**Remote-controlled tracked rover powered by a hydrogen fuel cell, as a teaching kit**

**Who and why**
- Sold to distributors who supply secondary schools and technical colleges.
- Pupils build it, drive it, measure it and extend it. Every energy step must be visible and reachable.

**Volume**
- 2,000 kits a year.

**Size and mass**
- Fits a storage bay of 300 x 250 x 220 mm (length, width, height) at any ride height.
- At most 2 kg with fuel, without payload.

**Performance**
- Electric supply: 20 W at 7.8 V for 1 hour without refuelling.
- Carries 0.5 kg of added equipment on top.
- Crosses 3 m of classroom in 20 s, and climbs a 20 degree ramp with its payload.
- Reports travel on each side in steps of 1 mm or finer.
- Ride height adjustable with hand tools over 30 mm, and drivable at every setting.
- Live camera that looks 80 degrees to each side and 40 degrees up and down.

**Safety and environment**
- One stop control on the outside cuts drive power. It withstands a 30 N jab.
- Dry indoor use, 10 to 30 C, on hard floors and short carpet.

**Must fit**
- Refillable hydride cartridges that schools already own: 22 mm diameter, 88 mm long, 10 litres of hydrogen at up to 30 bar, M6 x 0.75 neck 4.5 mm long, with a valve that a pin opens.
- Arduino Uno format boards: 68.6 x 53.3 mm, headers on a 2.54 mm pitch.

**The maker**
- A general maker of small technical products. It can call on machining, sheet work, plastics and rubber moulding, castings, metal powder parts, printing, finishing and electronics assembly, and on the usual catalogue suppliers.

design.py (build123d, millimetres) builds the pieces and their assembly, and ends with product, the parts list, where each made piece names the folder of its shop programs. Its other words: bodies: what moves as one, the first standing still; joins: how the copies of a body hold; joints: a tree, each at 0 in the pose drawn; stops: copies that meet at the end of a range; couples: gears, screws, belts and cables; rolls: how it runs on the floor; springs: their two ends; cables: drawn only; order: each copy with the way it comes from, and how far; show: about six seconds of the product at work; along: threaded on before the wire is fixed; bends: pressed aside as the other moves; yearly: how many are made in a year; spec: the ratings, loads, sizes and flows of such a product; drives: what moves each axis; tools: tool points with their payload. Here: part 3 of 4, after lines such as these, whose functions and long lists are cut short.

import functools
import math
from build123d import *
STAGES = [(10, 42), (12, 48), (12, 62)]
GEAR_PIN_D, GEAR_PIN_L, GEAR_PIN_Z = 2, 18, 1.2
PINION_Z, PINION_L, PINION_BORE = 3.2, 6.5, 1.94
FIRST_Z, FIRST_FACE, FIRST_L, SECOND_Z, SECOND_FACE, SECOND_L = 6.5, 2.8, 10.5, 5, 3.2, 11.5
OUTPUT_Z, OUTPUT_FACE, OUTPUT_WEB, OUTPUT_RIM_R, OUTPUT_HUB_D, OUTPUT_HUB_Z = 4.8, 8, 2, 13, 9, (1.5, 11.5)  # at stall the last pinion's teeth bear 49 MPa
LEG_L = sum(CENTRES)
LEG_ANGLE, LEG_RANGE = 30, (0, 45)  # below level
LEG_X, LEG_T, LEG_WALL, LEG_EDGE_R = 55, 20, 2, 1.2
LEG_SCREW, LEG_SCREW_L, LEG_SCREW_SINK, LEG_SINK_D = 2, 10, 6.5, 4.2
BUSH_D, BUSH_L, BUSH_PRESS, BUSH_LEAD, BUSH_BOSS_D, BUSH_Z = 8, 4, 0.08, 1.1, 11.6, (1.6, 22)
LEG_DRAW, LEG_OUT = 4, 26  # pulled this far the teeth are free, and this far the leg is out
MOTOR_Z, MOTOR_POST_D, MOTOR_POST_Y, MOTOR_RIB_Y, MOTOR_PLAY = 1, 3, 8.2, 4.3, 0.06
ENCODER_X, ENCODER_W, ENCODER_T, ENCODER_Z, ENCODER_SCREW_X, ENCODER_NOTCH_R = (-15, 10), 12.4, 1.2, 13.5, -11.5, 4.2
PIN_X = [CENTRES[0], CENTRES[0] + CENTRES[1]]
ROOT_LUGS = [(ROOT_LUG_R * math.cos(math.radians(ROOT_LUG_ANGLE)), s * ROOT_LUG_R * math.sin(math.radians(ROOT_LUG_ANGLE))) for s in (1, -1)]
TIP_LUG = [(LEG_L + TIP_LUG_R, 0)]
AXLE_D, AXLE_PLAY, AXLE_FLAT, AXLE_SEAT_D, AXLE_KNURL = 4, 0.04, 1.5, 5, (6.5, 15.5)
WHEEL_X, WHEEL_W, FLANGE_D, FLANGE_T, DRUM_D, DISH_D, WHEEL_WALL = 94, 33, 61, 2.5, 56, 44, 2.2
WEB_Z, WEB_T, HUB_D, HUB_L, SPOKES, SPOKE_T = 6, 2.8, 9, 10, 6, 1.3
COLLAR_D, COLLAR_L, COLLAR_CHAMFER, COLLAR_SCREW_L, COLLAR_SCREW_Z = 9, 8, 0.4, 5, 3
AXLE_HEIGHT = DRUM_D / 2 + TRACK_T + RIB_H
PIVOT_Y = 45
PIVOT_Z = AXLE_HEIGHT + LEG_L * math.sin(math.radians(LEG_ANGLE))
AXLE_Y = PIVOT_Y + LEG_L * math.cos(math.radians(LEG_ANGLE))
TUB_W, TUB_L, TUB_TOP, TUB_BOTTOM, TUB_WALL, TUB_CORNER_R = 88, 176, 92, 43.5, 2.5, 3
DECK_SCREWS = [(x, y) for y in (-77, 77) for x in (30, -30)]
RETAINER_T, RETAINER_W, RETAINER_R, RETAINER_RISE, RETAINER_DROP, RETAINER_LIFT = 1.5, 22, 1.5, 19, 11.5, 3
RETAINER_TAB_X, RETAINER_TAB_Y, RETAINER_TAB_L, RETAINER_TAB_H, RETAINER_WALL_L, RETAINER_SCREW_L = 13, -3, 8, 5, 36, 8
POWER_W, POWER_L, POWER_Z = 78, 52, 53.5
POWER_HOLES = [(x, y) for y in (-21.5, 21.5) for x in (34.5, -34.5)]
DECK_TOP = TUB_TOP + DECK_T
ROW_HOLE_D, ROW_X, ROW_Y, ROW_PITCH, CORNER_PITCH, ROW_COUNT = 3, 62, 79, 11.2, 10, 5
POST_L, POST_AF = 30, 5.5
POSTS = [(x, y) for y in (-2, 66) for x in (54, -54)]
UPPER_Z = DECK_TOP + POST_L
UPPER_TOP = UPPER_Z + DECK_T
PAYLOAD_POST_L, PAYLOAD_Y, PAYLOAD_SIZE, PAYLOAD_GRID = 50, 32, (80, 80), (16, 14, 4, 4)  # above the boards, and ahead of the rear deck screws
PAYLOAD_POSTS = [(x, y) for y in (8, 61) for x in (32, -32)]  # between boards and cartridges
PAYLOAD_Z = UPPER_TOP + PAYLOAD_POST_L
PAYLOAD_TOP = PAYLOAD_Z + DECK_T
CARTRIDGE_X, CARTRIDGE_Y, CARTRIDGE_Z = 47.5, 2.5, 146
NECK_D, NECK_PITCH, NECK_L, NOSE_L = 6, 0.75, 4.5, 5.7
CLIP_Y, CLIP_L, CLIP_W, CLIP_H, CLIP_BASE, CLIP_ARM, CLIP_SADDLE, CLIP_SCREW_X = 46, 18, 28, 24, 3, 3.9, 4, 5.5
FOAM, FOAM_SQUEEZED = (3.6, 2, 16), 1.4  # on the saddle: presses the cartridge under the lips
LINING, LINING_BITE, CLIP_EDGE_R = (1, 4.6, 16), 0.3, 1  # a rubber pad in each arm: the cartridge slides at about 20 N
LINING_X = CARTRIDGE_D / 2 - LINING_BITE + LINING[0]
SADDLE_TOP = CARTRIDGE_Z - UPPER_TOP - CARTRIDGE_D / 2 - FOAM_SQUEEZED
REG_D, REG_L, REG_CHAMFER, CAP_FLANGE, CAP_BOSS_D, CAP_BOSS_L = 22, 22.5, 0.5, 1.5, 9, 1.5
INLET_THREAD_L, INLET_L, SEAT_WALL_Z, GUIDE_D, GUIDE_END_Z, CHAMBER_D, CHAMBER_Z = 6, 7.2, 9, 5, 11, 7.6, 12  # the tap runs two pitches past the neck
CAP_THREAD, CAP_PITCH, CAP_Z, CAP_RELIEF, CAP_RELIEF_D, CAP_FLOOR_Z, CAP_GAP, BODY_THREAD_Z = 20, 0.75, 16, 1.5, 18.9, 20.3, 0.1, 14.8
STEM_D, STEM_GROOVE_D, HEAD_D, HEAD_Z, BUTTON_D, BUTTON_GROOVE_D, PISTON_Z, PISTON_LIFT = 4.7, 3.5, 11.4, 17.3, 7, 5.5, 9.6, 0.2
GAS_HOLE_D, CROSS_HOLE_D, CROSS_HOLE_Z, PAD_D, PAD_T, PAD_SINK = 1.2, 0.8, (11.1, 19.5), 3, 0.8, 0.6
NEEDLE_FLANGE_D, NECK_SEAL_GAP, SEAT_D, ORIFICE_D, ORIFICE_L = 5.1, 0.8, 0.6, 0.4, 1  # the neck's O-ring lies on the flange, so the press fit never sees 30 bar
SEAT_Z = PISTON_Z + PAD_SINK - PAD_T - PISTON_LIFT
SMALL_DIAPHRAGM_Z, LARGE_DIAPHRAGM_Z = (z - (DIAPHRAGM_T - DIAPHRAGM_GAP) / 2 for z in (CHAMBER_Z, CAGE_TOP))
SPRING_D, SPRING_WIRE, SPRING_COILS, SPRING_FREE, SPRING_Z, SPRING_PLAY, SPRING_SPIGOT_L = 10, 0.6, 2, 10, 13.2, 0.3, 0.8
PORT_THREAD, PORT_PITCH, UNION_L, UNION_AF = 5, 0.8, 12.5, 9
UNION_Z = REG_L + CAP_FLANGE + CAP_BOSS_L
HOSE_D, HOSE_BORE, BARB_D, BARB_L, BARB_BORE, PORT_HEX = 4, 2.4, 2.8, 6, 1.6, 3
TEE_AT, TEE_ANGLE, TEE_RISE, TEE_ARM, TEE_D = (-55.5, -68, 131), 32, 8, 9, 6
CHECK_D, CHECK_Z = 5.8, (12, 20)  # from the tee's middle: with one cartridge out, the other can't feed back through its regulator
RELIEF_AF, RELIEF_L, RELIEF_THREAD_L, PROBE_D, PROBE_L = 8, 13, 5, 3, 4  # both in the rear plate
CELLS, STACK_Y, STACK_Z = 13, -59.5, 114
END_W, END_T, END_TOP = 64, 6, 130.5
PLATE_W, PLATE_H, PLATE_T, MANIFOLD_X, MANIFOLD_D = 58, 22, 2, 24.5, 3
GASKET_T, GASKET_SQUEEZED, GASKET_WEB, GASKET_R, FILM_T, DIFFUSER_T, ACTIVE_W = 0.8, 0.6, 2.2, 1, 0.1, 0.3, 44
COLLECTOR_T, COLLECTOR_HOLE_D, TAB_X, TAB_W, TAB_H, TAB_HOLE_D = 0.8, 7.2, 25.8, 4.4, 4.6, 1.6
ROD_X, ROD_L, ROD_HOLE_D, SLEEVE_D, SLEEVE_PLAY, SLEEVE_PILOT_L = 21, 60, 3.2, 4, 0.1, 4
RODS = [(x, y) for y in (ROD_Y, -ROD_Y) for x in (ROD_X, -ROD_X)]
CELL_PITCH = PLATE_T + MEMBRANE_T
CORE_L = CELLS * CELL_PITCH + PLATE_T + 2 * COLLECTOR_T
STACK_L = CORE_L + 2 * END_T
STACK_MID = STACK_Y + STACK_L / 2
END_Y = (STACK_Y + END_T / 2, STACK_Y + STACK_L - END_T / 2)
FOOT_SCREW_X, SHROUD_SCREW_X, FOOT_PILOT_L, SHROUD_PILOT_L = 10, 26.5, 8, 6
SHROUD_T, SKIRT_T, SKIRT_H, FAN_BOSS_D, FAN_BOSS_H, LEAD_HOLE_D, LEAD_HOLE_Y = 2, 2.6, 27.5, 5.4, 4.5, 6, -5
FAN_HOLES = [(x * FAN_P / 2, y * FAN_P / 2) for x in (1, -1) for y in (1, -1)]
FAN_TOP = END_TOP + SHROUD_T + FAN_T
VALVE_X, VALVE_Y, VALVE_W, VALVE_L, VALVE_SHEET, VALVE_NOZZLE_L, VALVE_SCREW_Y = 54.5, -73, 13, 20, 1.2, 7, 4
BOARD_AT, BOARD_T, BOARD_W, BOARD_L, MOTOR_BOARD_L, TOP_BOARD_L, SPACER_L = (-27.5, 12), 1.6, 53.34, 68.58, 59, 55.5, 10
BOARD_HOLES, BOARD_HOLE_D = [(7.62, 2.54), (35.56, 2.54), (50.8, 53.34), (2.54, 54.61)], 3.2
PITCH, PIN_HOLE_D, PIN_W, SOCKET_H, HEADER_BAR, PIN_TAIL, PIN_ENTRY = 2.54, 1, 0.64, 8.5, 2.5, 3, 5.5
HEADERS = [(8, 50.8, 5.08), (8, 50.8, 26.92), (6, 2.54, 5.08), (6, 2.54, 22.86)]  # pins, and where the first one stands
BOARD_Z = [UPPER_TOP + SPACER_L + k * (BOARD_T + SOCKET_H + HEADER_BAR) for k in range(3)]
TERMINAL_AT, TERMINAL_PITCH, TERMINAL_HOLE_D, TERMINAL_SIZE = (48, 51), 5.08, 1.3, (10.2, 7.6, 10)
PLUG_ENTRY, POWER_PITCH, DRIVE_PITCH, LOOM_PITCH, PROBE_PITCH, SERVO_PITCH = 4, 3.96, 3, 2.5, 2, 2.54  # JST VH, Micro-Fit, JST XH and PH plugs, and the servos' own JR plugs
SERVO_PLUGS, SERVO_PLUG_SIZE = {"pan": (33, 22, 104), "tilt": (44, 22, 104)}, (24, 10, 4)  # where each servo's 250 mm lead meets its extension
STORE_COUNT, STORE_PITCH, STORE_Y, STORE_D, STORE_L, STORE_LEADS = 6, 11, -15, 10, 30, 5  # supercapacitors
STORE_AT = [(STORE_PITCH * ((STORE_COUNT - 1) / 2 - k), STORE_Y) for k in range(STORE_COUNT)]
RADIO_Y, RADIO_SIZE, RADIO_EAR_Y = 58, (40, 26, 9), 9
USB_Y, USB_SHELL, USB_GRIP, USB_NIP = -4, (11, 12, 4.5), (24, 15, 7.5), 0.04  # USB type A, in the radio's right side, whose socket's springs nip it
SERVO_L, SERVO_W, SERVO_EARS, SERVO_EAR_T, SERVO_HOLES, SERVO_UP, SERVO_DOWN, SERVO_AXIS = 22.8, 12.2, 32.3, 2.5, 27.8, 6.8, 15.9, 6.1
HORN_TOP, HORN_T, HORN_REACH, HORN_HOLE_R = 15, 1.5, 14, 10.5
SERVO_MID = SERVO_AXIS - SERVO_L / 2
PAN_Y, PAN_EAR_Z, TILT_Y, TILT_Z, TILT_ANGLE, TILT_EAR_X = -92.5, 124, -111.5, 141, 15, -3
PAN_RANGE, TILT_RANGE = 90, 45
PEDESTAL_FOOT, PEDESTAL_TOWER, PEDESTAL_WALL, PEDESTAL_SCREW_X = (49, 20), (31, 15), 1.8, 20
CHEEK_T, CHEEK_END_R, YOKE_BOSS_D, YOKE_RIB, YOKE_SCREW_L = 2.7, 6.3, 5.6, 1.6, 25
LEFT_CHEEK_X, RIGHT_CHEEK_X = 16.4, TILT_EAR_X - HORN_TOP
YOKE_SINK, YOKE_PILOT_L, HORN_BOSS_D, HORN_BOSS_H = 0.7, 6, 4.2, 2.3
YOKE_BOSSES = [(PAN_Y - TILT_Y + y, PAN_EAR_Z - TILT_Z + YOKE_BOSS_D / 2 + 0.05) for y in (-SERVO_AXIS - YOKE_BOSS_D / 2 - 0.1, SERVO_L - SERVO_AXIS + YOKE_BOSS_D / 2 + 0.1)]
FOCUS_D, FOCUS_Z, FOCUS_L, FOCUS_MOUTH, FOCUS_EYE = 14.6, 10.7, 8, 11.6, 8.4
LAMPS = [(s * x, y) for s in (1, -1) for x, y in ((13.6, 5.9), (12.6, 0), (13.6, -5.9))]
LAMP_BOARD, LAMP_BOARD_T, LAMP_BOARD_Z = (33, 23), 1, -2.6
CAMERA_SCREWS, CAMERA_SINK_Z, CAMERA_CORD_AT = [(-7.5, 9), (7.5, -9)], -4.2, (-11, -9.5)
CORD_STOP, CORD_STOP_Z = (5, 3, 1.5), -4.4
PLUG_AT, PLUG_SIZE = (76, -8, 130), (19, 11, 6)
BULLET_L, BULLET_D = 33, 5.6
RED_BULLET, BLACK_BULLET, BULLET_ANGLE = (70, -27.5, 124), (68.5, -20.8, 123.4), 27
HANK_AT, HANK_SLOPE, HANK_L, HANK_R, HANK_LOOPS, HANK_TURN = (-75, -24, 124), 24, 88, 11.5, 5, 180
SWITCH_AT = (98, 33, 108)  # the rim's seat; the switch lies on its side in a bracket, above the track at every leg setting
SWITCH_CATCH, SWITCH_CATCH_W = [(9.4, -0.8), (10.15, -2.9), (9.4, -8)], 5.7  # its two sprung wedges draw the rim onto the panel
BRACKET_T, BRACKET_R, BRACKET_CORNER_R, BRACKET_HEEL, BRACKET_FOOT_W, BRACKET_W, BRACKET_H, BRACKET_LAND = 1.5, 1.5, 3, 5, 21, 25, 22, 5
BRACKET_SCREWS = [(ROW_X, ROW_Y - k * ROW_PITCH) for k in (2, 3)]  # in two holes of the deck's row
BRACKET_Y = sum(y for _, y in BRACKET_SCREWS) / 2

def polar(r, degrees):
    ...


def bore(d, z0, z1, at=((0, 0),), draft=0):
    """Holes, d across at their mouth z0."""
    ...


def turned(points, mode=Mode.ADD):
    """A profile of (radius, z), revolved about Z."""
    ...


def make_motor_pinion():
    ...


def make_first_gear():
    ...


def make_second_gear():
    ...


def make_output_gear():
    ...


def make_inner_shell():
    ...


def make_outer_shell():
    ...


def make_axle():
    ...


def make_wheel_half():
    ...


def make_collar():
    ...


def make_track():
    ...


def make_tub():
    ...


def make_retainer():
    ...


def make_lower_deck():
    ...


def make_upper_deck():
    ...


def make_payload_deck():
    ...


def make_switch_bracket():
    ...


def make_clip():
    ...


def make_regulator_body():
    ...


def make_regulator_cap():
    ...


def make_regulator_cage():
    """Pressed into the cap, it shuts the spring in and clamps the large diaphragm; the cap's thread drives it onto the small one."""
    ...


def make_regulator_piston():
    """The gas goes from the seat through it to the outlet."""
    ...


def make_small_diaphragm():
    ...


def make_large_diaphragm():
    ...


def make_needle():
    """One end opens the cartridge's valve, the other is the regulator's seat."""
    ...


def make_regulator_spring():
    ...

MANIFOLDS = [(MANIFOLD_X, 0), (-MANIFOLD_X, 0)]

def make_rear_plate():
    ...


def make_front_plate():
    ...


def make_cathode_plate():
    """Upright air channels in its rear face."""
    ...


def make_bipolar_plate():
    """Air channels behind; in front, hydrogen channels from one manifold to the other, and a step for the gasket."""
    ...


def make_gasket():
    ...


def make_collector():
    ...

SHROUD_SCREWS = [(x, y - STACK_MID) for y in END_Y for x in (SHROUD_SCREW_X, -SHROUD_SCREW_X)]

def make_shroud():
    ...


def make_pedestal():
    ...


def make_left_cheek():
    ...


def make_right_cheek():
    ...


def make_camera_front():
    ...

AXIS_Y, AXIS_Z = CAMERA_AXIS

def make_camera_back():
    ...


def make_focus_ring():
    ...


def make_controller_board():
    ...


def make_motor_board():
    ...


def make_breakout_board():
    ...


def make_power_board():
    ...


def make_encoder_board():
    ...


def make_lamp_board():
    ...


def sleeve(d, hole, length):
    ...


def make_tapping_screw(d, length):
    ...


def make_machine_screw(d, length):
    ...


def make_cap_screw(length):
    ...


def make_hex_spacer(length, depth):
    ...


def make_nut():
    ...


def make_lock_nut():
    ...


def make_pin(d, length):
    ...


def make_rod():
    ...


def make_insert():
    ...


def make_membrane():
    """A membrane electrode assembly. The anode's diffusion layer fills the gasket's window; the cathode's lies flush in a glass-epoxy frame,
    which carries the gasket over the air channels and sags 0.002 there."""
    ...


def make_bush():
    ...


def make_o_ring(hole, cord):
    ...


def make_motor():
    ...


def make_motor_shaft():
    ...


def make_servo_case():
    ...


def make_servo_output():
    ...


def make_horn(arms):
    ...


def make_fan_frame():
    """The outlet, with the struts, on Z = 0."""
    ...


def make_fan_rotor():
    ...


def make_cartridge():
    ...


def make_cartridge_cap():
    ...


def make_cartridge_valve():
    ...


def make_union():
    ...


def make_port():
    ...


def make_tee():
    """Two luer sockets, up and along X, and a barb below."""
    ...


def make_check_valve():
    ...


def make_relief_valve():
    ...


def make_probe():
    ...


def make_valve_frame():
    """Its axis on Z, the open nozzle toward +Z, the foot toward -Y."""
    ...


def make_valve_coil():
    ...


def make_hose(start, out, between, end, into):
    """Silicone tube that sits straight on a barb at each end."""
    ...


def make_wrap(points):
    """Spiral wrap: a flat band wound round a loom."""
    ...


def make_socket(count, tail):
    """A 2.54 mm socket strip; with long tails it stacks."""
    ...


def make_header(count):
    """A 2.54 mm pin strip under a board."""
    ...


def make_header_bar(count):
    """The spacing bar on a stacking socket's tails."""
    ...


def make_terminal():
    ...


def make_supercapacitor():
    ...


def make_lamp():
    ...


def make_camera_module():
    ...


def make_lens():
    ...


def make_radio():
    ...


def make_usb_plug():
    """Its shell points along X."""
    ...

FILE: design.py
def make_servo_plug():
    """A servo's plug in the shroud of its extension lead, along Y."""
    length, width, height = SERVO_PLUG_SIZE
    with BuildPart() as plug:
        Box(3 * SERVO_PITCH, length, SERVO_PITCH)
        with Locations((0, 3, 0)):
            Box(width, length - 6, height)
        with GridLocations(SERVO_PITCH, 0, 3, 1):
            Cylinder(0.65, length, rotation=(90, 0, 0), mode=Mode.SUBTRACT)
    return plug.part


def make_plug():
    """A mated pair of four-way wire housings, along X."""
    length, width, height = PLUG_SIZE
    with BuildPart() as plug:
        with Locations((2, 0, 0)):
            Box(length - 4, width, height)
        Box(length, width - 1, height - 1)
        with Locations((-2.5, 0, height / 2)):
            with GridLocations(0, PITCH, 1, 4):
                Box(2.4, 1, 1.4, mode=Mode.SUBTRACT)
        with GridLocations(0, PITCH, 1, 4):
            Cylinder(0.9, length, rotation=(0, 90, 0), mode=Mode.SUBTRACT)
    return plug.part


def make_bullet():
    """A mated pair of sleeved bullet connectors."""
    r = BULLET_D / 2
    with BuildPart() as bullet:
        turned([(1, 0), (r - 1.1, 0), (r - 1.1, 4), (r + 0.2, 4), (r - 0.2, 11), (r - 0.2, 16), (r + 0.2, 18), (r - 0.2, 20), (r - 0.9, 20), (r - 0.9, 21), (r - 0.2, 21), (r - 0.2, BULLET_L - 1), (r - 1, BULLET_L), (1, BULLET_L)])
    return bullet.part


def make_switch():
    with BuildPart() as switch:
        with Locations((0, 0, -5.5)):
            Box(19, 12.7, 11)
        with Locations((0, 0, 1)):
            Box(21, 15, 2)
        with BuildSketch(Plane.XZ):
            Polygon((-8.3, 2), (8.3, 2), (8.3, 5.1), (-8.3, 3.1), align=None)
        extrude(amount=5, both=True)
        with BuildSketch(Plane.XZ):
            Polygon(*SWITCH_CATCH, align=None)
            mirror(about=Plane.YZ)
        extrude(amount=SWITCH_CATCH_W / 2, both=True)
        with Locations((3.5, 0, -14.05), (-3.5, 0, -14.05)):
            Box(0.8, 4.8, 6.1)
    return switch.part


def make_tape(size):
    with BuildPart() as tape:
        Box(*size)
    return tape.part


def make_tab_sleeve():
    """Covers a soldered tab of the switch."""
    with BuildPart() as cover:
        with BuildSketch():
            RectangleRounded(2.4, 6, 1)
        extrude(amount=-7.5)
        Box(0.74, 4.74, 2 * 6.1, mode=Mode.SUBTRACT)
        bore(1.7, -6.1, -7.5)
    return cover.part


def make_tie():
    r = HANK_R + 2.2
    with BuildPart() as tie:
        with BuildSketch():
            Circle(r + 1)
            with Locations((r + 1.8, 0)):
                Rectangle(3.6, 4.6)
                Rectangle(1, 22, align=(Align.CENTER, Align.MAX))
            Circle(r, mode=Mode.SUBTRACT)
        extrude(amount=1.25, both=True)
    return tie.part


# ---------------------------------------------------------------- where things stand

LEGS = {"front left": (1, -1), "front right": (-1, -1), "rear left": (1, 1), "rear right": (-1, 1)}  # side, end
STACK_FEET = [(x, y) for y in END_Y for x in (FOOT_SCREW_X, -FOOT_SCREW_X)]
PEDESTAL_SCREWS = [(PEDESTAL_SCREW_X, PAN_Y), (-PEDESTAL_SCREW_X, PAN_Y)]
VALVE_SCREWS = [(VALVE_X, VALVE_Y + s * VALVE_SCREW_Y) for s in (1, -1)]
RADIO_SCREWS = [(s * (RADIO_SIZE[0] / 2 + 4), RADIO_Y + RADIO_EAR_Y) for s in (1, -1)]
SPACERS = [(BOARD_AT[0] + x, BOARD_AT[1] + y) for x, y in BOARD_HOLES]
CLIP_SCREWS = [(s * CARTRIDGE_X + x, CLIP_Y) for s in (1, -1) for x in (CLIP_SCREW_X, -CLIP_SCREW_X)]
FLIP = Rot(180, 0, 0)
TEE_INLETS = [Rot(0, 90, 0), Rot(0, 0, 0)]


def frame(origin, x_dir, z_dir):
    return Location(Plane(origin, x_dir, z_dir))


def spot(place, x=0, y=0, z=0):
    return tuple((place * Pos(x, y, z)).position)

def way_of(place, x=0, y=0, z=0):
    return tuple((place * Pos(x, y, z)).position - place.position)


cos_leg, sin_leg = polar(1, LEG_ANGLE)
cos_tilt, sin_tilt = polar(1, TILT_ANGLE)
legs = [frame((side * LEG_X, end * PIVOT_Y, PIVOT_Z), (0, end * cos_leg, -sin_leg), (side, 0, 0)) for side, end in LEGS.values()]
driven = legs[2:]
axles = [frame((side * LEG_X, end * AXLE_Y, AXLE_HEIGHT), (0, 0, -1), (side, 0, 0)) for side, end in LEGS.values()]
wheels = [axle * Pos(0, 0, WHEEL_X - LEG_X) for axle in axles]
retainers = [Pos(0, end * PIVOT_Y, PIVOT_Z + RETAINER_RISE) * Rot(0, 0, 90 - 90 * end) for end in (-1, 1)]
forward = lambda x, y, z: frame((x, y, z), (1, 0, 0), (0, -1, 0))
regulators = [forward(side * CARTRIDGE_X, CARTRIDGE_Y, CARTRIDGE_Z) for side in (1, -1)]
stack = forward(0, STACK_Y + STACK_L, STACK_Z)
plate_z = [END_T + COLLECTOR_T + k * CELL_PITCH for k in range(CELLS + 1)]
collector_z = (END_T, END_T + CORE_L - COLLECTOR_T)
relief, probe = stack * Pos(*MANIFOLDS[1]) * FLIP, stack * FLIP
shroud = Pos(0, STACK_MID, END_TOP)
fan = Pos(0, STACK_MID, FAN_TOP) * FLIP
valve = forward(VALVE_X, VALVE_Y, DECK_TOP + VALVE_W / 2)
tee = Pos(*TEE_AT) * Rot(0, 0, TEE_ANGLE) * Rot(0, -TEE_RISE, 0)
boards = [Pos(*BOARD_AT, z) for z in BOARD_Z]
pan_servo = frame((0, PAN_Y, PAN_EAR_Z), (0, -1, 0), (0, 0, -1))
tilt_servo = frame((TILT_EAR_X, TILT_Y, TILT_Z), (0, -sin_tilt, -cos_tilt), (-1, 0, 0))
tilt_horn = frame((TILT_EAR_X, TILT_Y, TILT_Z), (0, 0, -1), (-1, 0, 0))
camera = frame((0, TILT_Y, TILT_Z), (1, 0, 0), (0, -cos_tilt, sin_tilt)) * Pos(0, -AXIS_Y, -AXIS_Z)
across = lambda x: frame((x, TILT_Y, TILT_Z), (0, 1, 0), (1, 0, 0))
bullets = [frame(at, (0, 0, 1), (*polar(1, BULLET_ANGLE), 0)) for at in (RED_BULLET, BLACK_BULLET)]
usb = Pos(-RADIO_SIZE[0] / 2, RADIO_Y + USB_Y, DECK_TOP + RADIO_SIZE[2] / 2)
switch = frame(SWITCH_AT, (0, 1, 0), (1, 0, 0))
hank = frame(HANK_AT, (1, 0, 0), (0, *polar(1, HANK_SLOPE)))

AHEAD, ASTERN, UP, DOWN, LEFT, RIGHT = (0, -1, 0), (0, 1, 0), (0, 0, 1), (0, 0, -1), (1, 0, 0), (-1, 0, 0)
union_seat = UNION_Z + UNION_L - BARB_L
port_seat = lambda side: (side * MANIFOLD_X, STACK_Y - PORT_HEX, STACK_Z)
HOSES = {
    "Left hose": (spot(regulators[0], z=union_seat), AHEAD, [(46, -43, 147.5), (38.5, -51, 148), (26, -58.5, 147.5), (7, -60.5, 145.5), (-12, -58.6, 142), (-26, -53.6, 137.5)], spot(tee, CHECK_Z[1]), way_of(tee, -1)),
    "Right hose": (spot(regulators[1], z=union_seat), AHEAD, [(-46, -45.5, 151), (-43.5, -60, 162.5), (-48, -65, 166.5), (-55.5, -69, 164.5)], spot(tee, z=CHECK_Z[1]), way_of(tee, z=-1)),
    "Feed hose": (spot(tee, z=-TEE_ARM), way_of(tee, z=-1), [(-50, -70, 109), (-41, -77.5, 107.5), (-30, -78.5, 112)], port_seat(-1), ASTERN),
    "Purge hose": (port_seat(1), AHEAD, [(27, -73.5, 115.3), (33.5, -74.5, 118), (40, -65.5, 118), (41, -56, 112.5), (46.5, -49, 108), (53, -51, 104)], spot(valve, z=-VALVE_L / 2), AHEAD),
}
WRAPS = {
    "Stack wrap": [(32, -39.5, 138.5), (39.5, -39, 137.8), (47, -37.5, 134.5), (54, -35, 130.5), (60.5, -32, 127)],
    "Power wrap": [(109, 0.5, 122), (107.5, 8, 120.5), (98, 13, 119.5), (84, 17, 118.5), (70, 23, 118.5), (58, 29, 118)],
    "Fan wrap": [(58, -13, 130.5), (51, -15, 130.5), (44.5, -20, 129.5), (41, -28, 127.5)],
    "Valve wrap": [(42, -40, 126), (46, -46, 124.5), (53, -50.5, 119), (60.5, -55.5, 111), (65.5, -59, 102.5)],
    "Control wrap": [(93, -6, 129), (100, 2, 127.5), (99, 14, 126.5), (88, 31, 124), (74, 42.5, 120.5), (60, 42.5, 118)],
    "Switch wrap": [(71.5, 50.5, 106), (70, 56, 112), (66, 57.5, 117.5), (59, 55, 118)],
}

if __name__ == "__main__":
    tapping = functools.cache(make_tapping_screw)
    machine = functools.cache(make_machine_screw)
    inner_shell, outer_shell, axle, wheel_half, collar, cap_screw = make_inner_shell(), make_outer_shell(), make_axle(), make_wheel_half(), make_collar(), make_cap_screw(COLLAR_SCREW_L)
    motor, motor_shaft, motor_pinion, first_gear, second_gear, output_gear = make_motor(), make_motor_shaft(), make_motor_pinion(), make_first_gear(), make_second_gear(), make_output_gear()
    bush, gear_pin, encoder_board, track, retainer = make_bush(), make_pin(GEAR_PIN_D, GEAR_PIN_L), make_encoder_board(), make_track(), make_retainer()
    nut, lock_nut, washer, deck_post, board_spacer, clip = make_nut(), make_lock_nut(), sleeve(7, 3.2, 0.5), make_hex_spacer(POST_L, 8), make_hex_spacer(SPACER_L, SPACER_L / 2), make_clip()
    body, cap, piston, spring, union = make_regulator_body(), make_regulator_cap(), make_regulator_piston(), make_regulator_spring(), make_union()
    cage, small_diaphragm, large_diaphragm, needle, pad, neck_ring = make_regulator_cage(), make_small_diaphragm(), make_large_diaphragm(), make_needle(), sleeve(PAD_D, 0, PAD_T), make_o_ring(3.3, 1)
    foam, lining, check_valve, servo_plug = make_tape(FOAM), make_tape(LINING), make_check_valve(), make_servo_plug()
    payload_post = make_hex_spacer(PAYLOAD_POST_L, 8)
    cartridge, cartridge_cap, cartridge_valve = make_cartridge(), make_cartridge_cap(), make_cartridge_valve()
    bipolar_plate, gasket, membrane, collector, manifold_ring, port = make_bipolar_plate(), make_gasket(), make_membrane(), make_collector(), make_o_ring(5, 1), make_port()
    rod, rod_sleeve, insert = make_rod(), sleeve(SLEEVE_D, 3.05, CORE_L + SLEEVE_PILOT_L), make_insert()
    servo_case, servo_output, lamp, bullet, supercapacitor = make_servo_case(), make_servo_output(), make_lamp(), make_bullet(), make_supercapacitor()
    sockets = {n: make_socket(n, PIN_TAIL) for n in (8, 6)}
    stackers = {n: make_socket(n, BOARD_T + HEADER_BAR + PIN_ENTRY) for n in (8, 6)}
    bars = {n: make_header_bar(n) for n in (8, 6)}
    headers = {n: make_header(n) for n in (8, 6)}
    assembly = Compound(children=[
        Location() * make_tub(),  # Tub
        *[place * insert for place in retainers],  # Insert
        *[place * retainer for place in retainers],  # Retainer
        *[place * Pos(0, 0, RETAINER_T) * machine(3, RETAINER_SCREW_L) for place in retainers],  # Retainer screw
        *[leg * inner_shell for leg in legs],  # Inner shell
        *[leg * outer_shell for leg in legs],  # Outer shell
        *[leg * place * tapping(LEG_SCREW, LEG_SCREW_L) for leg in legs for place in (*[Pos(x, y, LEG_T - LEG_SCREW_SINK) for x, y in ROOT_LUGS], Pos(*TIP_LUG[0], LEG_SCREW_SINK) * FLIP)],  # Leg screw
        *[leg * Pos(LEG_L, 0, z) * bush for leg in legs for z in BUSH_Z],  # Bush
        *[place * axle for place in axles],  # Axle
        *[wheel * turn * wheel_half for wheel in wheels for turn in (FLIP, Location())],  # Wheel half
        *[wheel * Pos(0, 0, HUB_L) * collar for wheel in wheels],  # Collar
        *[wheel * Pos(AXLE_FLAT + COLLAR_SCREW_L, 0, HUB_L + COLLAR_SCREW_Z) * Rot(0, 90, 0) * cap_screw for wheel in wheels],  # Collar screw
        *[frame((side * WHEEL_X, 0, AXLE_HEIGHT), ASTERN, LEFT) * track for side in (1, -1)],  # Track
        *[leg * Pos(0, 0, MOTOR_Z) * motor for leg in driven],  # Motor
        *[leg * Pos(0, 0, MOTOR_Z) * motor_shaft for leg in driven],  # Motor shaft
        *[leg * Pos(0, 0, PINION_Z) * motor_pinion for leg in driven],  # Motor pinion
        *[leg * Pos(x, 0, GEAR_PIN_Z) * gear_pin for leg in driven for x in PIN_X],  # Gear pin
        *[leg * Pos(PIN_X[0], 0, FIRST_Z) * first_gear for leg in driven],  # First gear
        *[leg * Pos(PIN_X[1], 0, SECOND_Z) * second_gear for leg in driven],  # Second gear
        *[leg * Pos(LEG_L, 0, OUTPUT_Z) * output_gear for leg in driven],  # Output gear
        *[leg * Pos(0, 0, ENCODER_Z) * FLIP * encoder_board for leg in driven],  # Encoder board
        *[leg * Pos(ENCODER_SCREW_X, 0, ENCODER_Z - ENCODER_T) * FLIP * tapping(2, 6) for leg in driven],  # Encoder screw
        Pos(0, 0, POWER_Z) * make_power_board(),  # Power board
        *[Pos(x, y, POWER_Z + BOARD_T) * supercapacitor for x, y in STORE_AT],  # Supercapacitor
        *[Pos(x, y, POWER_Z + BOARD_T) * tapping(2.9, 9.5) for x, y in POWER_HOLES],  # Power board screw
        Pos(0, 0, TUB_TOP) * make_lower_deck(),  # Lower deck
        *[Pos(x, y, DECK_TOP) * tapping(2.9, 9.5) for x, y in DECK_SCREWS],  # Deck screw
        *[Pos(x, y, DECK_TOP) * deck_post for x, y in POSTS],  # Deck post
        *[Pos(x, y, z) * turn * machine(3, 10) for z, turn in ((TUB_TOP, FLIP), (UPPER_TOP, Location())) for x, y in POSTS],  # Post screw
        Pos(0, 0, UPPER_Z) * make_upper_deck(),  # Upper deck
        *[forward(side * CARTRIDGE_X, CLIP_Y, UPPER_TOP) * clip for side in (1, -1)],  # Clip
        *[forward(side * CARTRIDGE_X, CLIP_Y, UPPER_TOP + SADDLE_TOP + FOAM[1] / 2) * foam for side in (1, -1)],  # Clip foam
        *[forward(side * CARTRIDGE_X + arm * (LINING_X - LINING[0] / 2), CLIP_Y, CARTRIDGE_Z) * lining for side in (1, -1) for arm in (1, -1)],  # Clip lining
        *[Pos(x, y, UPPER_TOP + CLIP_BASE) * machine(3, 12) for x, y in CLIP_SCREWS],  # Clip screw
        *[Pos(x, y, UPPER_Z) * FLIP * lock_nut for x, y in CLIP_SCREWS],  # Clip nut
        *[place * body for place in regulators],  # Regulator body
        *[place * cap for place in regulators],  # Regulator cap
        *[place * cage for place in regulators],  # Regulator cage
        *[place * piston for place in regulators],  # Regulator piston
        *[place * Pos(0, 0, SPRING_Z) * spring for place in regulators],  # Regulator spring
        *[place * Pos(0, 0, SMALL_DIAPHRAGM_Z) * small_diaphragm for place in regulators],  # Small diaphragm
        *[place * Pos(0, 0, LARGE_DIAPHRAGM_Z) * large_diaphragm for place in regulators],  # Large diaphragm
        *[place * needle for place in regulators],  # Needle
        *[place * Pos(0, 0, SEAT_Z + PISTON_LIFT) * pad for place in regulators],  # Seat pad
        *[place * Pos(0, 0, NOSE_L + NECK_SEAL_GAP / 2) * neck_ring for place in regulators],  # Neck seal
        *[place * Pos(0, 0, UNION_Z) * union for place in regulators],  # Union
        *[place * cartridge for place in regulators],  # Cartridge
        *[place * cartridge_cap for place in regulators],  # Cartridge cap
        *[place * cartridge_valve for place in regulators],  # Cartridge valve
        stack * make_rear_plate(),  # Rear plate
        stack * Pos(0, 0, END_T + CORE_L) * make_front_plate(),  # Front plate
        *[stack * Pos(0, 0, z) * collector for z in collector_z],  # Collector
        *[stack * Pos(x, y, z + COLLECTOR_T / 2) * manifold_ring for z in collector_z for x, y in MANIFOLDS],  # Manifold seal
        *[stack * Pos(0, 0, z) * bipolar_plate for z in plate_z[:-1]],  # Bipolar plate
        *[stack * Pos(0, 0, z + PLATE_T + DIFFUSER_T - GASKET_T) * gasket for z in plate_z[:-1]],  # Gasket
        *[stack * Pos(0, 0, z + PLATE_T) * membrane for z in plate_z[:-1]],  # Membrane
        stack * Pos(0, 0, plate_z[-1]) * make_cathode_plate(),  # Cathode plate
        *[stack * Pos(x, y, z) * rod for z, rods in (((STACK_L + ROD_L) / 2, RODS[:2]), (STACK_L, RODS[2:])) for x, y in rods],  # Tie rod
        *[stack * Pos(x, y, END_T - SLEEVE_PILOT_L) * rod_sleeve for x, y in RODS],  # Rod sleeve
        *[stack * Pos(x, y, z) * turn * washer for z, turn, rods in ((0, FLIP, RODS), (STACK_L, Location(), RODS[:2])) for x, y in rods],  # Rod washer
        *[stack * Pos(x, y, z) * turn * nut for z, turn, rods in ((-0.5, FLIP, RODS), (STACK_L + 0.5, Location(), RODS[:2])) for x, y in rods],  # Rod nut
        *[stack * Pos(x, y, STACK_L) * port for x, y in MANIFOLDS],  # Gas port
        relief * make_relief_valve(),  # Relief valve
        probe * make_probe(),  # Probe
        shroud * make_shroud(),  # Shroud
        *[shroud * Pos(x, y, SHROUD_T) * tapping(2.2, 6.5) for x, y in SHROUD_SCREWS],  # Shroud screw
        fan * make_fan_frame(),  # Fan frame
        fan * make_fan_rotor(),  # Fan rotor
        *[Pos(x, STACK_MID + y, FAN_TOP) * tapping(2.9, 16) for x, y in FAN_HOLES],  # Fan screw
        *[Pos(x, y, TUB_TOP) * FLIP * tapping(2.9, 9.5) for x, y in STACK_FEET],  # Stack screw
        valve * make_valve_frame(),  # Valve frame
        valve * make_valve_coil(),  # Valve coil
        *[Pos(x, y, TUB_TOP) * FLIP * machine(2, 5) for x, y in VALVE_SCREWS],  # Valve screw
        tee * make_tee(),  # Tee
        *[tee * inlet * check_valve for inlet in TEE_INLETS],  # Check valve
        Location() * make_hose(*HOSES["Left hose"]),  # Left hose
        Location() * make_hose(*HOSES["Right hose"]),  # Right hose
        Location() * make_hose(*HOSES["Feed hose"]),  # Feed hose
        Location() * make_hose(*HOSES["Purge hose"]),  # Purge hose
        *[Pos(x, y, UPPER_TOP) * board_spacer for x, y in SPACERS],  # Board spacer
        *[Pos(x, y, BOARD_Z[0] + BOARD_T) * machine(3, 20) for x, y in SPACERS],  # Spacer screw
        *[Pos(x, y, UPPER_Z) * FLIP * lock_nut for x, y in SPACERS],  # Spacer nut
        boards[0] * make_controller_board(),  # Controller board
        boards[1] * make_motor_board(),  # Motor board
        boards[2] * make_breakout_board(),  # Breakout board
        *[boards[0] * Pos(x, y, BOARD_T) * sockets[n] for n, x, y in HEADERS[:2]],  # Long socket
        *[boards[0] * Pos(x, y, BOARD_T) * sockets[n] for n, x, y in HEADERS[2:]],  # Short socket
        *[boards[1] * Pos(x, y, BOARD_T) * stackers[n] for n, x, y in HEADERS[:2]],  # Long stacker
        *[boards[1] * Pos(x, y, BOARD_T) * stackers[n] for n, x, y in HEADERS[2:]],  # Short stacker
        *[boards[1] * Pos(x, y) * bars[n] for n, x, y in HEADERS[:2]],  # Long bar
        *[boards[1] * Pos(x, y) * bars[n] for n, x, y in HEADERS[2:]],  # Short bar
        *[boards[2] * Pos(x, y) * headers[n] for n, x, y in HEADERS[:2]],  # Long header
        *[boards[2] * Pos(x, y) * headers[n] for n, x, y in HEADERS[2:]],  # Short header
        boards[2] * Pos(*TERMINAL_AT, BOARD_T) * make_terminal(),  # Terminal
        *[Pos(x, y, UPPER_TOP) * payload_post for x, y in PAYLOAD_POSTS],  # Payload post
        *[Pos(x, y, z) * turn * machine(3, 10) for z, turn in ((UPPER_Z, FLIP), (PAYLOAD_TOP, Location())) for x, y in PAYLOAD_POSTS],  # Payload screw
        Pos(0, 0, PAYLOAD_Z) * make_payload_deck(),  # Payload deck
        Pos(0, RADIO_Y, DECK_TOP) * make_radio(),  # Radio
        *[Pos(x, y, DECK_TOP + 2) * machine(3, 10) for x, y in RADIO_SCREWS],  # Radio screw
        usb * make_usb_plug(),  # USB plug
        *[Pos(*at) * servo_plug for at in SERVO_PLUGS.values()],  # Servo plug
        *[Pos(x, y, TUB_TOP) * FLIP * lock_nut for x, y in RADIO_SCREWS + PEDESTAL_SCREWS + BRACKET_SCREWS],  # Deck nut
        Pos(0, PAN_Y, DECK_TOP) * make_pedestal(),  # Pedestal
        *[Pos(x, y, DECK_TOP + 2) * machine(3, 10) for x, y in PEDESTAL_SCREWS],  # Pedestal screw
        *[place * servo_case for place in (pan_servo, tilt_servo)],  # Servo case
        *[place * servo_output for place in (pan_servo, tilt_servo)],  # Servo output
        pan_servo * make_horn(2),  # Pan horn
        *[pan_servo * Pos(0, y, HORN_TOP - HORN_T) * FLIP * tapping(1.7, 6) for y in (HORN_HOLE_R, -HORN_HOLE_R)],  # Pan horn screw
        tilt_horn * Rot(0, 0, 180) * make_horn(1),  # Tilt horn
        across(RIGHT_CHEEK_X + HORN_T) * Pos(HORN_HOLE_R, 0) * tapping(1.7, 6),  # Tilt horn screw
        across(LEFT_CHEEK_X) * make_left_cheek(),  # Left cheek
        across(RIGHT_CHEEK_X) * make_right_cheek(),  # Right cheek
        *[across(RIGHT_CHEEK_X - CHEEK_T + YOKE_SINK) * Pos(x, y) * FLIP * tapping(2.2, YOKE_SCREW_L) for x, y in YOKE_BOSSES],  # Yoke screw
        camera * make_camera_back(),  # Camera back
        camera * Pos(*CAMERA_CORD_AT, CORD_STOP_Z) * sleeve(*CORD_STOP),  # Cord stop
        camera * make_camera_front(),  # Camera front
        camera * Pos(0, 0, LAMP_BOARD_Z) * make_lamp_board(),  # Lamp board
        *[camera * Pos(x, y, LAMP_BOARD_Z + LAMP_BOARD_T) * lamp for x, y in LAMPS],  # Lamp
        camera * make_camera_module(),  # Camera module
        camera * make_lens(),  # Lens
        camera * Pos(0, 0, FOCUS_Z) * make_focus_ring(),  # Focus ring
        *[camera * Pos(x, y, CAMERA_SINK_Z) * FLIP * tapping(1.7, 8) for x, y in CAMERA_SCREWS],  # Camera screw
        tilt_servo * Pos(SERVO_MID + SERVO_HOLES / 2, 0, SERVO_EAR_T) * tapping(2, 8),  # Ear screw
        Location() * make_wrap(WRAPS["Stack wrap"]),  # Stack wrap
        Location() * make_wrap(WRAPS["Power wrap"]),  # Power wrap
        Location() * make_wrap(WRAPS["Fan wrap"]),  # Fan wrap
        Location() * make_wrap(WRAPS["Valve wrap"]),  # Valve wrap
        Location() * make_wrap(WRAPS["Control wrap"]),  # Control wrap
        Location() * make_wrap(WRAPS["Switch wrap"]),  # Switch wrap
        Pos(*PLUG_AT) * make_plug(),  # Loom plug
        bullets[0] * bullet,  # Red bullet
        bullets[1] * bullet,  # Black bullet
        Pos(ROW_X, BRACKET_Y, DECK_TOP) * make_switch_bracket(),  # Switch bracket
        *[Pos(x, y, DECK_TOP + BRACKET_T) * machine(3, 10) for x, y in BRACKET_SCREWS],  # Bracket screw
        switch * make_switch(),  # Main switch
        *[switch * Pos(x, 0, -11) * make_tab_sleeve() for x in (3.5, -3.5)],  # Tab sleeve
        hank * make_tie(),  # Cable tie
    ])


# ---------------------------------------------------------------- the product


def made(folder, material, finish, **more):
    return {"folder": folder, "material": material, "finish": finish, **more}


def bought(name, material, finish, grams, **more):
    return {"bought": name, "material": material, "finish": finish, "grams": grams, **more}


def thread(male, d, pitch, start, end):
    ends = [list(p) if isinstance(p, tuple) else [0, 0, p] for p in (start, end)]
    return {"male": male, "d": d, "pitch": pitch, "from": ends[0], "to": ends[1]}


def copies(name, count, first=1):
    return [f"{name}-{k}" for k in range(first, first + count)]


BLACK, SLATE, MILKY = "#111113 plastic", "#4d5b63 plastic", "#dfe3e8 translucent plastic"
MOTOR = "small brushed DC motor 130, knurled shaft, 7.2 V, 6400 rpm under load, 2.4 A and 0.016 N m at stall"
SERVO = "micro servo 9 g with horn, 5 V, plastic gears, 0.15 N m"
FAN = "brushless fan motor 40 x 40 x 10, 5 V 0.9 W, 11 m3/h, clear with blue lamps"
VALVE = "miniature solenoid valve, 6 V 1.3 W, closed at rest"
CARTRIDGE = "metal hydride hydrogen cartridge 22 x 88, 10 litres, M6 neck with valve"
MODULE_NAME = "USB camera module (UVC, MJPEG) 5 V 0.5 W with M12 lens"
STACKERS = {n: f"stacking socket strip 1x{n}, 2.54 mm pitch, long tails" for n in (8, 6)}

pieces = {
    "Tub": made("tub", "ABS", "clear"),  # a clear grade (MABS), like the leg shells and wheels
    "Inner shell": made("inner_shell", "ABS", "clear"),
    "Outer shell": made("outer_shell", "ABS", "clear"),
    "Wheel half": made("wheel_half", "ABS", "clear"),
    "Track": made("track", "rubber NR", "black rubber"),
    "Retainer": made("retainer", "steel DC01", "zinc steel"),
    "Axle": made("axle", "stainless steel 303", "stainless steel"),
    "Collar": made("collar", "brass C360", "nickel", threads=[thread(False, 3, 0.5, (COLLAR_D / 2, 0, COLLAR_SCREW_Z), (AXLE_D / 2, 0, COLLAR_SCREW_Z))]),
    "Motor pinion": made("motor_pinion", "acetal (POM)", "white plastic"),
    "First gear": made("first_gear", "PA6", "white plastic"),
    "Second gear": made("second_gear", "acetal (POM)", "white plastic"),
    "Output gear": made("output_gear", "PA6", "white plastic"),
    "Lower deck": made("lower_deck", "acrylic", BLACK),
    "Upper deck": made("upper_deck", "acrylic", BLACK),
    "Payload deck": made("payload_deck", "acrylic", "clear"),
    "Switch bracket": made("switch_bracket", "mild steel S235", "blackened steel"),  # zinc, passivated black
    "Clip": made("clip", "ABS", "#232325 plastic"),
    "Regulator body": made("regulator_body", "aluminium 6061-T6", "polished aluminium", threads=[thread(False, NECK_D, NECK_PITCH, 0, INLET_THREAD_L), thread(False, CAP_THREAD, CAP_PITCH, REG_L - CAP_GAP, BODY_THREAD_Z)]),
    "Regulator cap": made("regulator_cap", "aluminium 6061-T6", "polished aluminium", threads=[thread(True, CAP_THREAD, CAP_PITCH, CAP_Z, REG_L - CAP_RELIEF), thread(False, PORT_THREAD, PORT_PITCH, UNION_Z, CAP_FLOOR_Z)]),
    "Regulator cage": made("regulator_cage", "aluminium 6061-T6", "aluminium"),
    "Small diaphragm": made("small_diaphragm", "rubber NBR", "black rubber"),  # 50 Shore A, like the large one; its rim is greased, as the cage turns on it
    "Large diaphragm": made("large_diaphragm", "rubber NBR", "black rubber"),
    "Regulator piston": made("regulator_piston", "brass C360", "brass"),
    "Needle": made("needle", "brass C360", "brass"),
    "Regulator spring": made("regulator_spring", "stainless steel 304", "stainless steel"),
    "Rear plate": made("rear_plate", "acetal (POM)", BLACK, threads=[thread(False, PORT_THREAD, PORT_PITCH, (*MANIFOLDS[1], END_T), (*MANIFOLDS[1], 0)), thread(False, PROBE_D, 0.5, END_T, 0)]),
    "Front plate": made("front_plate", "acetal (POM)", BLACK, threads=[thread(False, d, pitch, (x, y, END_T), (x, y, 0)) for d, pitch, at in ((PORT_THREAD, PORT_PITCH, MANIFOLDS), (3, 0.5, RODS[2:])) for x, y in at]),
    "Bipolar plate": made("bipolar_plate", "stainless steel 316", "gold"),
    "Cathode plate": made("cathode_plate", "stainless steel 316", "gold"),
    "Gasket": made("gasket", "silicone", "#b5482e rubber"),
    "Collector": made("collector", "copper", "gold"),
    "Shroud": made("shroud", "ABS", BLACK),
    "Pedestal": made("pedestal", "ABS", BLACK),
    "Left cheek": made("left_cheek", "ABS", BLACK),
    "Right cheek": made("right_cheek", "ABS", BLACK),
    "Camera front": made("camera_front", "ABS", SLATE),
    "Camera back": made("camera_back", "ABS", SLATE),
    "Focus ring": made("focus_ring", "ABS", BLACK),
    "Controller board": made("controller_board", "FR4", "#a3161f paint"),
    "Motor board": made("motor_board", "FR4", "#a3161f paint"),
    "Breakout board": made("breakout_board", "FR4", "#a3161f paint"),
    "Power board": made("power_board", "FR4", "green paint"),
    "Encoder board": made("encoder_board", "FR4", "green paint"),
    "Lamp board": made("lamp_board", "FR4", "green paint"),
    "Motor": bought(MOTOR, "steel", "zinc steel", 17),
    "Motor shaft": bought(MOTOR, "steel", "steel", 0.3),
    "Servo case": bought(SERVO, "PC", "#1b3fa0 plastic", 8.3),
    "Servo output": bought(SERVO, "acetal", "white plastic", 0.3),
    "Pan horn": bought(SERVO, "acetal", "black plastic", 0.5),
    "Tilt horn": bought(SERVO, "acetal", "black plastic", 0.4),
    "Fan frame": bought(FAN, "PC", "#7fa6f5 translucent plastic", 8),
    "Fan rotor": bought(FAN, "PC", "#4f7df0 translucent plastic", 6.8),

    "Valve frame": bought(VALVE, "steel", "zinc steel", 9, threads=[thread(False, 2, 0.4, (0, -VALVE_W / 2, s * VALVE_SCREW_Y), (0, 2 - VALVE_W / 2, s * VALVE_SCREW_Y)) for s in (1, -1)]),
    "Valve coil": bought(VALVE, "copper", "#c9cf62 plastic", 7),
    "Cartridge": bought(CARTRIDGE, "aluminium", "#dcdcdc paint", 97),
    "Cartridge cap": bought(CARTRIDGE, "PP", "#2b9fd9 plastic", 1.5),
    "Cartridge valve": bought(CARTRIDGE, "brass", "brass", 6.5, threads=[thread(True, NECK_D, NECK_PITCH, 0, NECK_L)]),
    "Union": bought("compression fitting M5 for 4 mm tube, with nut and bonded seal", "brass", "nickel", 4.5, threads=[thread(True, PORT_THREAD, PORT_PITCH, 0, -3.5)]),
    "Gas port": bought("hose barb fitting M5 for 4 x 2.4 tube, with bonded seal", "brass", "nickel", 1.6, threads=[thread(True, PORT_THREAD, PORT_PITCH, 0, -4)]),  # 0.5 N m at most, in acetal
    "Tee": bought("tee with two female luers and a barb for 4 x 2.4 tube", "PP", "#e8eaee plastic", 0.8),
    "Check valve": bought("duckbill check valve, barb for 4 x 2.4 tube to male luer, opens at 10 mbar", "PP", "#e8eaee plastic", 0.35),
    "Relief valve": bought("relief valve M5 with bonded seal, opens at 0.8 bar", "brass", "nickel", 4.5, threads=[thread(True, PORT_THREAD, PORT_PITCH, 0, -RELIEF_THREAD_L)]),
    "Probe": bought("NTC thermistor 10 k in a stud M3 x 6, with lead", "brass", "brass", 1, threads=[thread(True, PROBE_D, 0.5, 0, -END_T)]),
    **{name: bought("silicone hose 4 x 2.4", "silicone", MILKY, grams, tube=HOSE_D) for name, grams in zip(HOSES, (1.1, 0.7, 0.4, 0.7))},
    "Clip foam": bought("self-adhesive EPDM foam tape, 2 mm", "foam", "black foam", 0.03),
    "Clip lining": bought("self-adhesive EPDM rubber tape, 1 mm, 50 Shore A", "rubber EPDM", "black rubber", 0.09),
    "Seat pad": bought("NBR valve seat disc 3 x 0.8", "rubber NBR", "black rubber", 0.01),
    "Neck seal": {"bought": "ORING 3.3x1"},
    "Manifold seal": {"bought": "ORING 5x1"},
    "Membrane": bought("five-layer membrane electrode assembly, 7 cm2, in a self-adhesive glass-epoxy frame", "carbon paper on ionomer film", "#1c1c1e plastic", 0.8),
    "Tie rod": {"bought": f"ROD M3x{ROD_L}"},
    "Rod sleeve": bought("PTFE sleeve 4 x 3", "PTFE", "white plastic", 0.5),
    "Rod washer": {"bought": "ISO7089 M3"},
    "Bush": bought("sintered bronze bush 4 x 8 x 4", "sintered bronze", "bronze", 1),
    "Gear pin": {"bought": f"ISO2338 {GEAR_PIN_D}x{GEAR_PIN_L}"},
    "Insert": {"bought": "INSERT M3x4"},
    "Deck post": bought("hexagon standoff M3 x 30, female-female, nylon", "PA6", "#eeeeea plastic", 0.8, threads=[thread(False, 3, 0.5, 0, 8), thread(False, 3, 0.5, POST_L, POST_L - 8)]),
    "Payload post": bought("hexagon standoff M3 x 50, female-female, nylon", "PA6", "#eeeeea plastic", 1.4, threads=[thread(False, 3, 0.5, 0, 8), thread(False, 3, 0.5, PAYLOAD_POST_L, PAYLOAD_POST_L - 8)]),
    "Board spacer": bought("hexagon standoff M3 x 10, tapped through, nylon", "PA6", "#eeeeea plastic", 0.25, threads=[thread(False, 3, 0.5, 0, SPACER_L)]),
    "Collar screw": {"bought": f"ISO4762 M3x{COLLAR_SCREW_L}", "finish": "nickel"},
    "Rod nut": {"bought": "ISO4032 M3"},  # these, the collar screws and the valve screws go on with threadlocker
    **{name: {"bought": "ISO10511 M3"} for name in ("Clip nut", "Spacer nut", "Deck nut")},
    **{name: {"bought": f"ISO7045 {size}"} for name, size in (("Retainer screw", f"M3x{RETAINER_SCREW_L}"), ("Post screw", "M3x10"), ("Clip screw", "M3x12"), ("Valve screw", "M2x5"), ("Spacer screw", "M3x20"),
                                                               ("Radio screw", "M3x10"), ("Pedestal screw", "M3x10"), ("Bracket screw", "M3x10"), ("Payload screw", "M3x10"))},
    **{name: {"bought": f"TAPPING {size}"} for name, size in (("Leg screw", "2x10"), ("Encoder screw", "2x6"), ("Power board screw", "2.9x9.5"), ("Deck screw", "2.9x9.5"), ("Shroud screw", "2.2x6.5"), ("Fan screw", "2.9x16"),
                                                               ("Stack screw", "2.9x9.5"), ("Pan horn screw", "1.7x6"), ("Tilt horn screw", "1.7x6"), ("Yoke screw", "2.2x25"), ("Camera screw", "1.7x8"), ("Ear screw", "2x8"))},
    **{f"{size} socket": bought(f"socket strip 1x{n}, 2.54 mm pitch, 8.5 mm high", "PBT", "black plastic", 0.04 * n) for size, n in (("Long", 8), ("Short", 6))},
    **{f"{size} stacker": bought(STACKERS[n], "PBT", "black plastic", 0.07 * n) for size, n in (("Long", 8), ("Short", 6))},
    **{f"{size} bar": bought(STACKERS[n], "PBT", "white plastic", 0.02 * n) for size, n in (("Long", 8), ("Short", 6))},
    **{f"{size} header": bought(f"pin strip 1x{n}, 2.54 mm pitch, straight", "PBT", "black plastic", 0.06 * n) for size, n in (("Long", 8), ("Short", 6))},
    "Terminal": bought("terminal block, 2 poles, pcb 5.08 mm, 10 A", "PA6", "#c8332f plastic", 1.8),
    "Supercapacitor": bought("supercapacitor 10 F 2.7 V, radial, 10 x 30", "aluminium", "#1d3f8f plastic", 3.5),
    "Radio": bought("cased Wi-Fi module (MT7688, Linux) with USB host for a web camera and a 5 V serial port, 5 V 1.5 W", "ABS", "black plastic", 14),
    "USB plug": bought("USB type A plug, moulded on a four-core cord", "PVC", "black plastic", 4),
    "Servo plug": bought("servo extension lead 150 mm, JR connector, 3 poles, 2.54 mm", "PA6", "black plastic", 1),
    "Lamp": bought("white 5 mm LED, 3 V 15 mA, leads clipped", "epoxy", "clear", 0.25),
    "Camera module": bought(MODULE_NAME, "PC", "#3a3a3c plastic", 4),
    "Cord stop": bought("crimp ring for 3 mm cord", "brass", "brass", 0.16),
    "Lens": bought(MODULE_NAME, "glass", "clear", 0.2),
    **{name: bought("spiral wrap 6 mm", "HDPE", MILKY, grams, flexible=True) for name, grams in zip(WRAPS, (0.3, 0.6, 0.3, 0.4, 0.7, 0.2))},
    "Loom plug": bought("wire-to-wire connector, 4 poles, 2.54 mm, keyed, 3 A", "PA6", "#ecebe4 plastic", 1.5),
    "Red bullet": bought("insulated bullet connector pair 4 mm, 10 A", "PVC", "#d8333f plastic", 2),
    "Black bullet": bought("insulated bullet connector pair 4 mm, 10 A", "PVC", "black plastic", 2),
    "Main switch": {"bought": "SWITCH rocker"},
    "Tab sleeve": bought("heat-shrink sleeve 4.8 mm", "polyolefin", "black rubber", 0.08),
    "Cable tie": bought("cable tie 2.5 x 160, nylon, 80 N", "PA66", "natural white nylon", 0.4, flexible=True),
}

SIDES = ("left", "right")
ENDS = ("front", "rear")
bodies = {"frame": ["Tub-1"]}
joints, stops, couples, drives, springs, bends, joins = [], [], [], [], [], [], []
SLACKENED, UNSCREWED = (360 * rise / 0.5 for rise in (RETAINER_LIFT, RETAINER_SCREW_L - RETAINER_T + 0.5))


def hinge(name, on, at, axis, **more):
    joints.append({"name": name, "type": "hinge", "on": on, "moves": name, "at": at, "axis": axis, **more})


def put(what, way=UP, travel=30, **more):
    return {"put": [what] if isinstance(what, str) else what, "from": way, "travel": travel, **more}


def first(what):
    return {"put": [what] if isinstance(what, str) else what}


def stretched(what):
    return {"put": what, "in_place": "opened"}  # rubber, pulled over a flange


def group(name, *steps):
    return {"group": name, "steps": list(steps)}


for k, end in enumerate(ENDS, 1):
    at = spot(retainers[k - 1])
    bodies[f"{end} retainer screw"], bodies[f"{end} retainer"] = [f"Retainer screw-{k}"], [f"Retainer-{k}"]
    joints += [{"name": f"{end} retainer screw", "type": "screw", "on": "frame", "moves": f"{end} retainer screw", "at": at, "axis": UP, "pitch": 0.5, "range": [0, UNSCREWED], "comes_out": True},
               {"name": f"{end} retainer", "type": "slide", "on": "frame", "moves": f"{end} retainer", "at": at, "axis": UP, "range": [0, RETAINER_LIFT], "after": {f"{end} retainer screw": SLACKENED}, "holds_by": "hand"}]
    stops.append({"joint": f"{end} retainer", "at": RETAINER_LIFT, "between": [f"Retainer-{k}", f"Retainer screw-{k}"]})
    joins.append([f"Insert-{k}", "Tub-1", "press"])  # knurled, and melted in with a hot tip

order = [first("Tub-1"), put(copies("Insert", 2), UP, 25)]
for k, (name, (side, end)) in enumerate(LEGS.items(), 1):
    leg, wheel, out, back = f"{name} leg", f"{name} wheel", (side, 0, 0), (-side, 0, 0)
    inner, outer, axle_copy, screws, bushes, halves = f"Inner shell-{k}", f"Outer shell-{k}", f"Axle-{k}", copies("Leg screw", 3, 3 * k - 2), copies("Bush", 2, 2 * k - 1), copies("Wheel half", 2, 2 * k - 1)
    bodies[leg] = [inner, outer, *screws, *bushes]
    bodies[wheel] = [axle_copy, *halves, f"Collar-{k}", f"Collar screw-{k}"]
    turn = sorted(side * end * (LEG_ANGLE - a) for a in LEG_RANGE)
    joints.append({"name": leg, "type": "turn-slide", "on": "frame", "moves": leg, "at": spot(legs[k - 1]), "axis": out, "range": {"slide": [0, LEG_OUT], "turn": turn},
                   "after": {f"{name.split()[0]} retainer screw": SLACKENED, f"{name.split()[0]} retainer": RETAINER_LIFT, f"{leg}.slide": LEG_DRAW}, "holds_by": [inner, "Tub-1"], "comes_out": True, "lifted": True})
    stops += [{"joint": f"{leg}.turn", "at": a, "between": [inner, "Tub-1"]} for a in turn]
    hinge(wheel, leg, spot(wheels[k - 1]), LEFT)
    joins += [[bushes[0], inner, "press"], [bushes[1], outer, "press"]]
    lid, inside = [first(outer), put(bushes[1], back, 20)], [put(axle_copy, out, 20)]
    if end > 0:
        n, track_side = k - 2, name.split()[1]
        pins = copies("Gear pin", 2, 2 * n - 1)
        bodies[leg] += [f"Motor-{n}", *pins, f"Encoder board-{n}", f"Encoder screw-{n}"]
        bodies[wheel].append(f"Output gear-{n}")
        train = [(wheel, f"Output gear-{n}"), (f"{track_side} second gear", f"Second gear-{n}"), (f"{track_side} first gear", f"First gear-{n}"), (f"{track_side} motor", f"Motor pinion-{n}")]
        for (driver, driver_copy), (follower, follower_copy), (small, large), x in zip(train, train[1:], STAGES[::-1], (PIN_X[1], PIN_X[0], 0)):
            bodies[follower] = [follower_copy]
            hinge(follower, leg, spot(legs[k - 1], x, 0, FIRST_Z), LEFT)
            couples.append({"follows": follower, "drive": driver, "ratio": -large / small, "between": [follower_copy, driver_copy]})
        bodies[f"{track_side} motor"].append(f"Motor shaft-{n}")
        couples.append({"follows": f"front {track_side} wheel", "drive": wheel, "between": [f"Wheel half-{2 * n}", halves[1]], "belt": f"Track-{n}"})
        drives.append({"joint": wheel, "by": [f"Motor-{n}", f"Motor shaft-{n}"], "rated": 0.25, "peak": 0.98, "speed": 440, "brake": False})
        joins += [[pin, inner, "press"] for pin in pins] + [[f"Motor pinion-{n}", f"Motor shaft-{n}", "press"], [f"Output gear-{n}", axle_copy, "press"]]
        lid += [put(f"Encoder board-{n}", back, 20), put(f"Encoder screw-{n}", back, 20)]
        inside = [put(pins, out, 20), group(f"{track_side} motor", first([f"Motor-{n}", f"Motor shaft-{n}"]), put(f"Motor pinion-{n}", out, 12)), put(f"@{track_side} motor", out, 45), put(f"First gear-{n}", out, 20),
                  group(f"{track_side} axle", first(axle_copy), put(f"Output gear-{n}", back, 20)), put(f"@{track_side} axle", out, 25), put(f"Second gear-{n}", out, 55)]
    order += [group(leg, first(inner), put(bushes[0], out, 15), *inside, group(f"{name} lid", *lid), put(f"@{name} lid", out, 65), put(screws[:2], out, 20), put(screws[2], back, 20)), put(f"@{leg}", out, 45),
              *[put(half, out, 40) for half in halves], put(f"Collar-{k}", out, 15), put(f"Collar screw-{k}", DOWN, 4)]
store = copies("Supercapacitor", STORE_COUNT)
joins += [[cell, "Power board-1", "solder"] for cell in store]
order += [put(copies("Retainer", 2), UP, 35), put(copies("Retainer screw", 2), UP, 25), stretched(copies("Track", 2)),
          group("power board", first("Power board-1"), put(store, UP, 10)), put("@power board", UP, 45), put(copies("Power board screw", 4), UP, 50)]

# The stack is layered on its front plate, between the sleeved rods. Each membrane's frame is bonded to the plate under it, which keeps the manifolds from the air channels
joins += [[film, plate, "glue"] for film, plate in zip(copies("Membrane", CELLS), [*copies("Bipolar plate", CELLS - 1, 2), "Cathode plate-1"])]
layers = [put(f"{name}-{k}", ASTERN, 55) for k in range(CELLS, 0, -1) for name in ("Membrane", "Gasket", "Bipolar plate")]
order += [group("stack", first("Front plate-1"), put(copies("Tie rod", 4), ASTERN, 15), put(copies("Rod washer", 2, 5), AHEAD, 10), put(copies("Rod nut", 2, 5), AHEAD, 10), put(copies("Rod sleeve", 4), ASTERN, 60),
                put("Collector-2", ASTERN, 60), put(copies("Manifold seal", 2, 3), ASTERN, 10), put("Cathode plate-1", ASTERN, 60), *layers, put("Collector-1", ASTERN, 20), put(copies("Manifold seal", 2), ASTERN, 10),
                put("Rear plate-1", ASTERN, 20), put(copies("Rod washer", 4), ASTERN, 12), put(copies("Rod nut", 4), ASTERN, 12), put(copies("Gas port", 2), AHEAD, 15), put(["Relief valve-1", "Probe-1"], ASTERN, 15),
                put("Shroud-1", UP, 35), put(copies("Shroud screw", 4), UP, 10), put(["Fan frame-1", "Fan rotor-1"], UP, 15), put(copies("Fan screw", 4), UP, 20)),
          group("switch", first("Main switch-1"), put(copies("Tab sleeve", 2), RIGHT, 10)),
          group("deck", first("Lower deck-1"), put("@stack"), put(copies("Stack screw", 4), DOWN, 15), put(["Valve frame-1", "Valve coil-1"]), put(copies("Valve screw", 2), DOWN, 10), put(copies("Deck post", 4)),
                put(copies("Post screw", 4), DOWN, 12), put("Radio-1"), put(copies("Radio screw", 2)), put("Pedestal-1"), put(copies("Pedestal screw", 2)),
                put("Switch bracket-1"), put(copies("Bracket screw", 2)), put(copies("Deck nut", 6), DOWN, 10), put("@switch", LEFT, 30)),  # the switch goes into its cut-out plug and leads first
          put("@deck", UP, 20), put(["Loom plug-1", "Red bullet-1", "Black bullet-1"], LEFT, 30), put(copies("Deck screw", 4), UP, 60)]  # the leads are plugged into the power board before the deck is screwed down
bodies["fan"] = ["Fan rotor-1"]
hinge("fan", "frame", spot(fan), UP)
drives.append({"joint": "fan", "by": ["Fan frame-1", "Fan rotor-1"], "rated": 0.0005, "peak": 0.001, "speed": 36000, "brake": False})

# Camera head
sight, behind = way_of(camera, z=1), way_of(camera, z=-1)
bodies["pan"] = ["Servo case-1", "Left cheek-1", "Right cheek-1", *copies("Yoke screw", 2), "Servo output-2", "Tilt horn-1", "Tilt horn screw-1"]
bodies["tilt"] = ["Servo case-2", "Camera back-1", "Cord stop-1", "Camera front-1", "Lamp board-1", *copies("Lamp", 6), "Camera module-1", "Lens-1", "Focus ring-1", *copies("Camera screw", 2), "Ear screw-1"]
hinge("pan", "frame", spot(pan_servo), UP, range=[-PAN_RANGE, PAN_RANGE])
hinge("tilt", "pan", (0, TILT_Y, TILT_Z), RIGHT, range=[-TILT_RANGE - TILT_ANGLE, TILT_RANGE - TILT_ANGLE])
drives += [{"joint": joint, "by": by, "rated": 0.05, "peak": 0.15, "speed": 500, "brake": False} for joint, by in (("pan", ["Servo output-1", "Servo case-1"]), ("tilt", ["Servo output-2", "Servo case-2"]))]
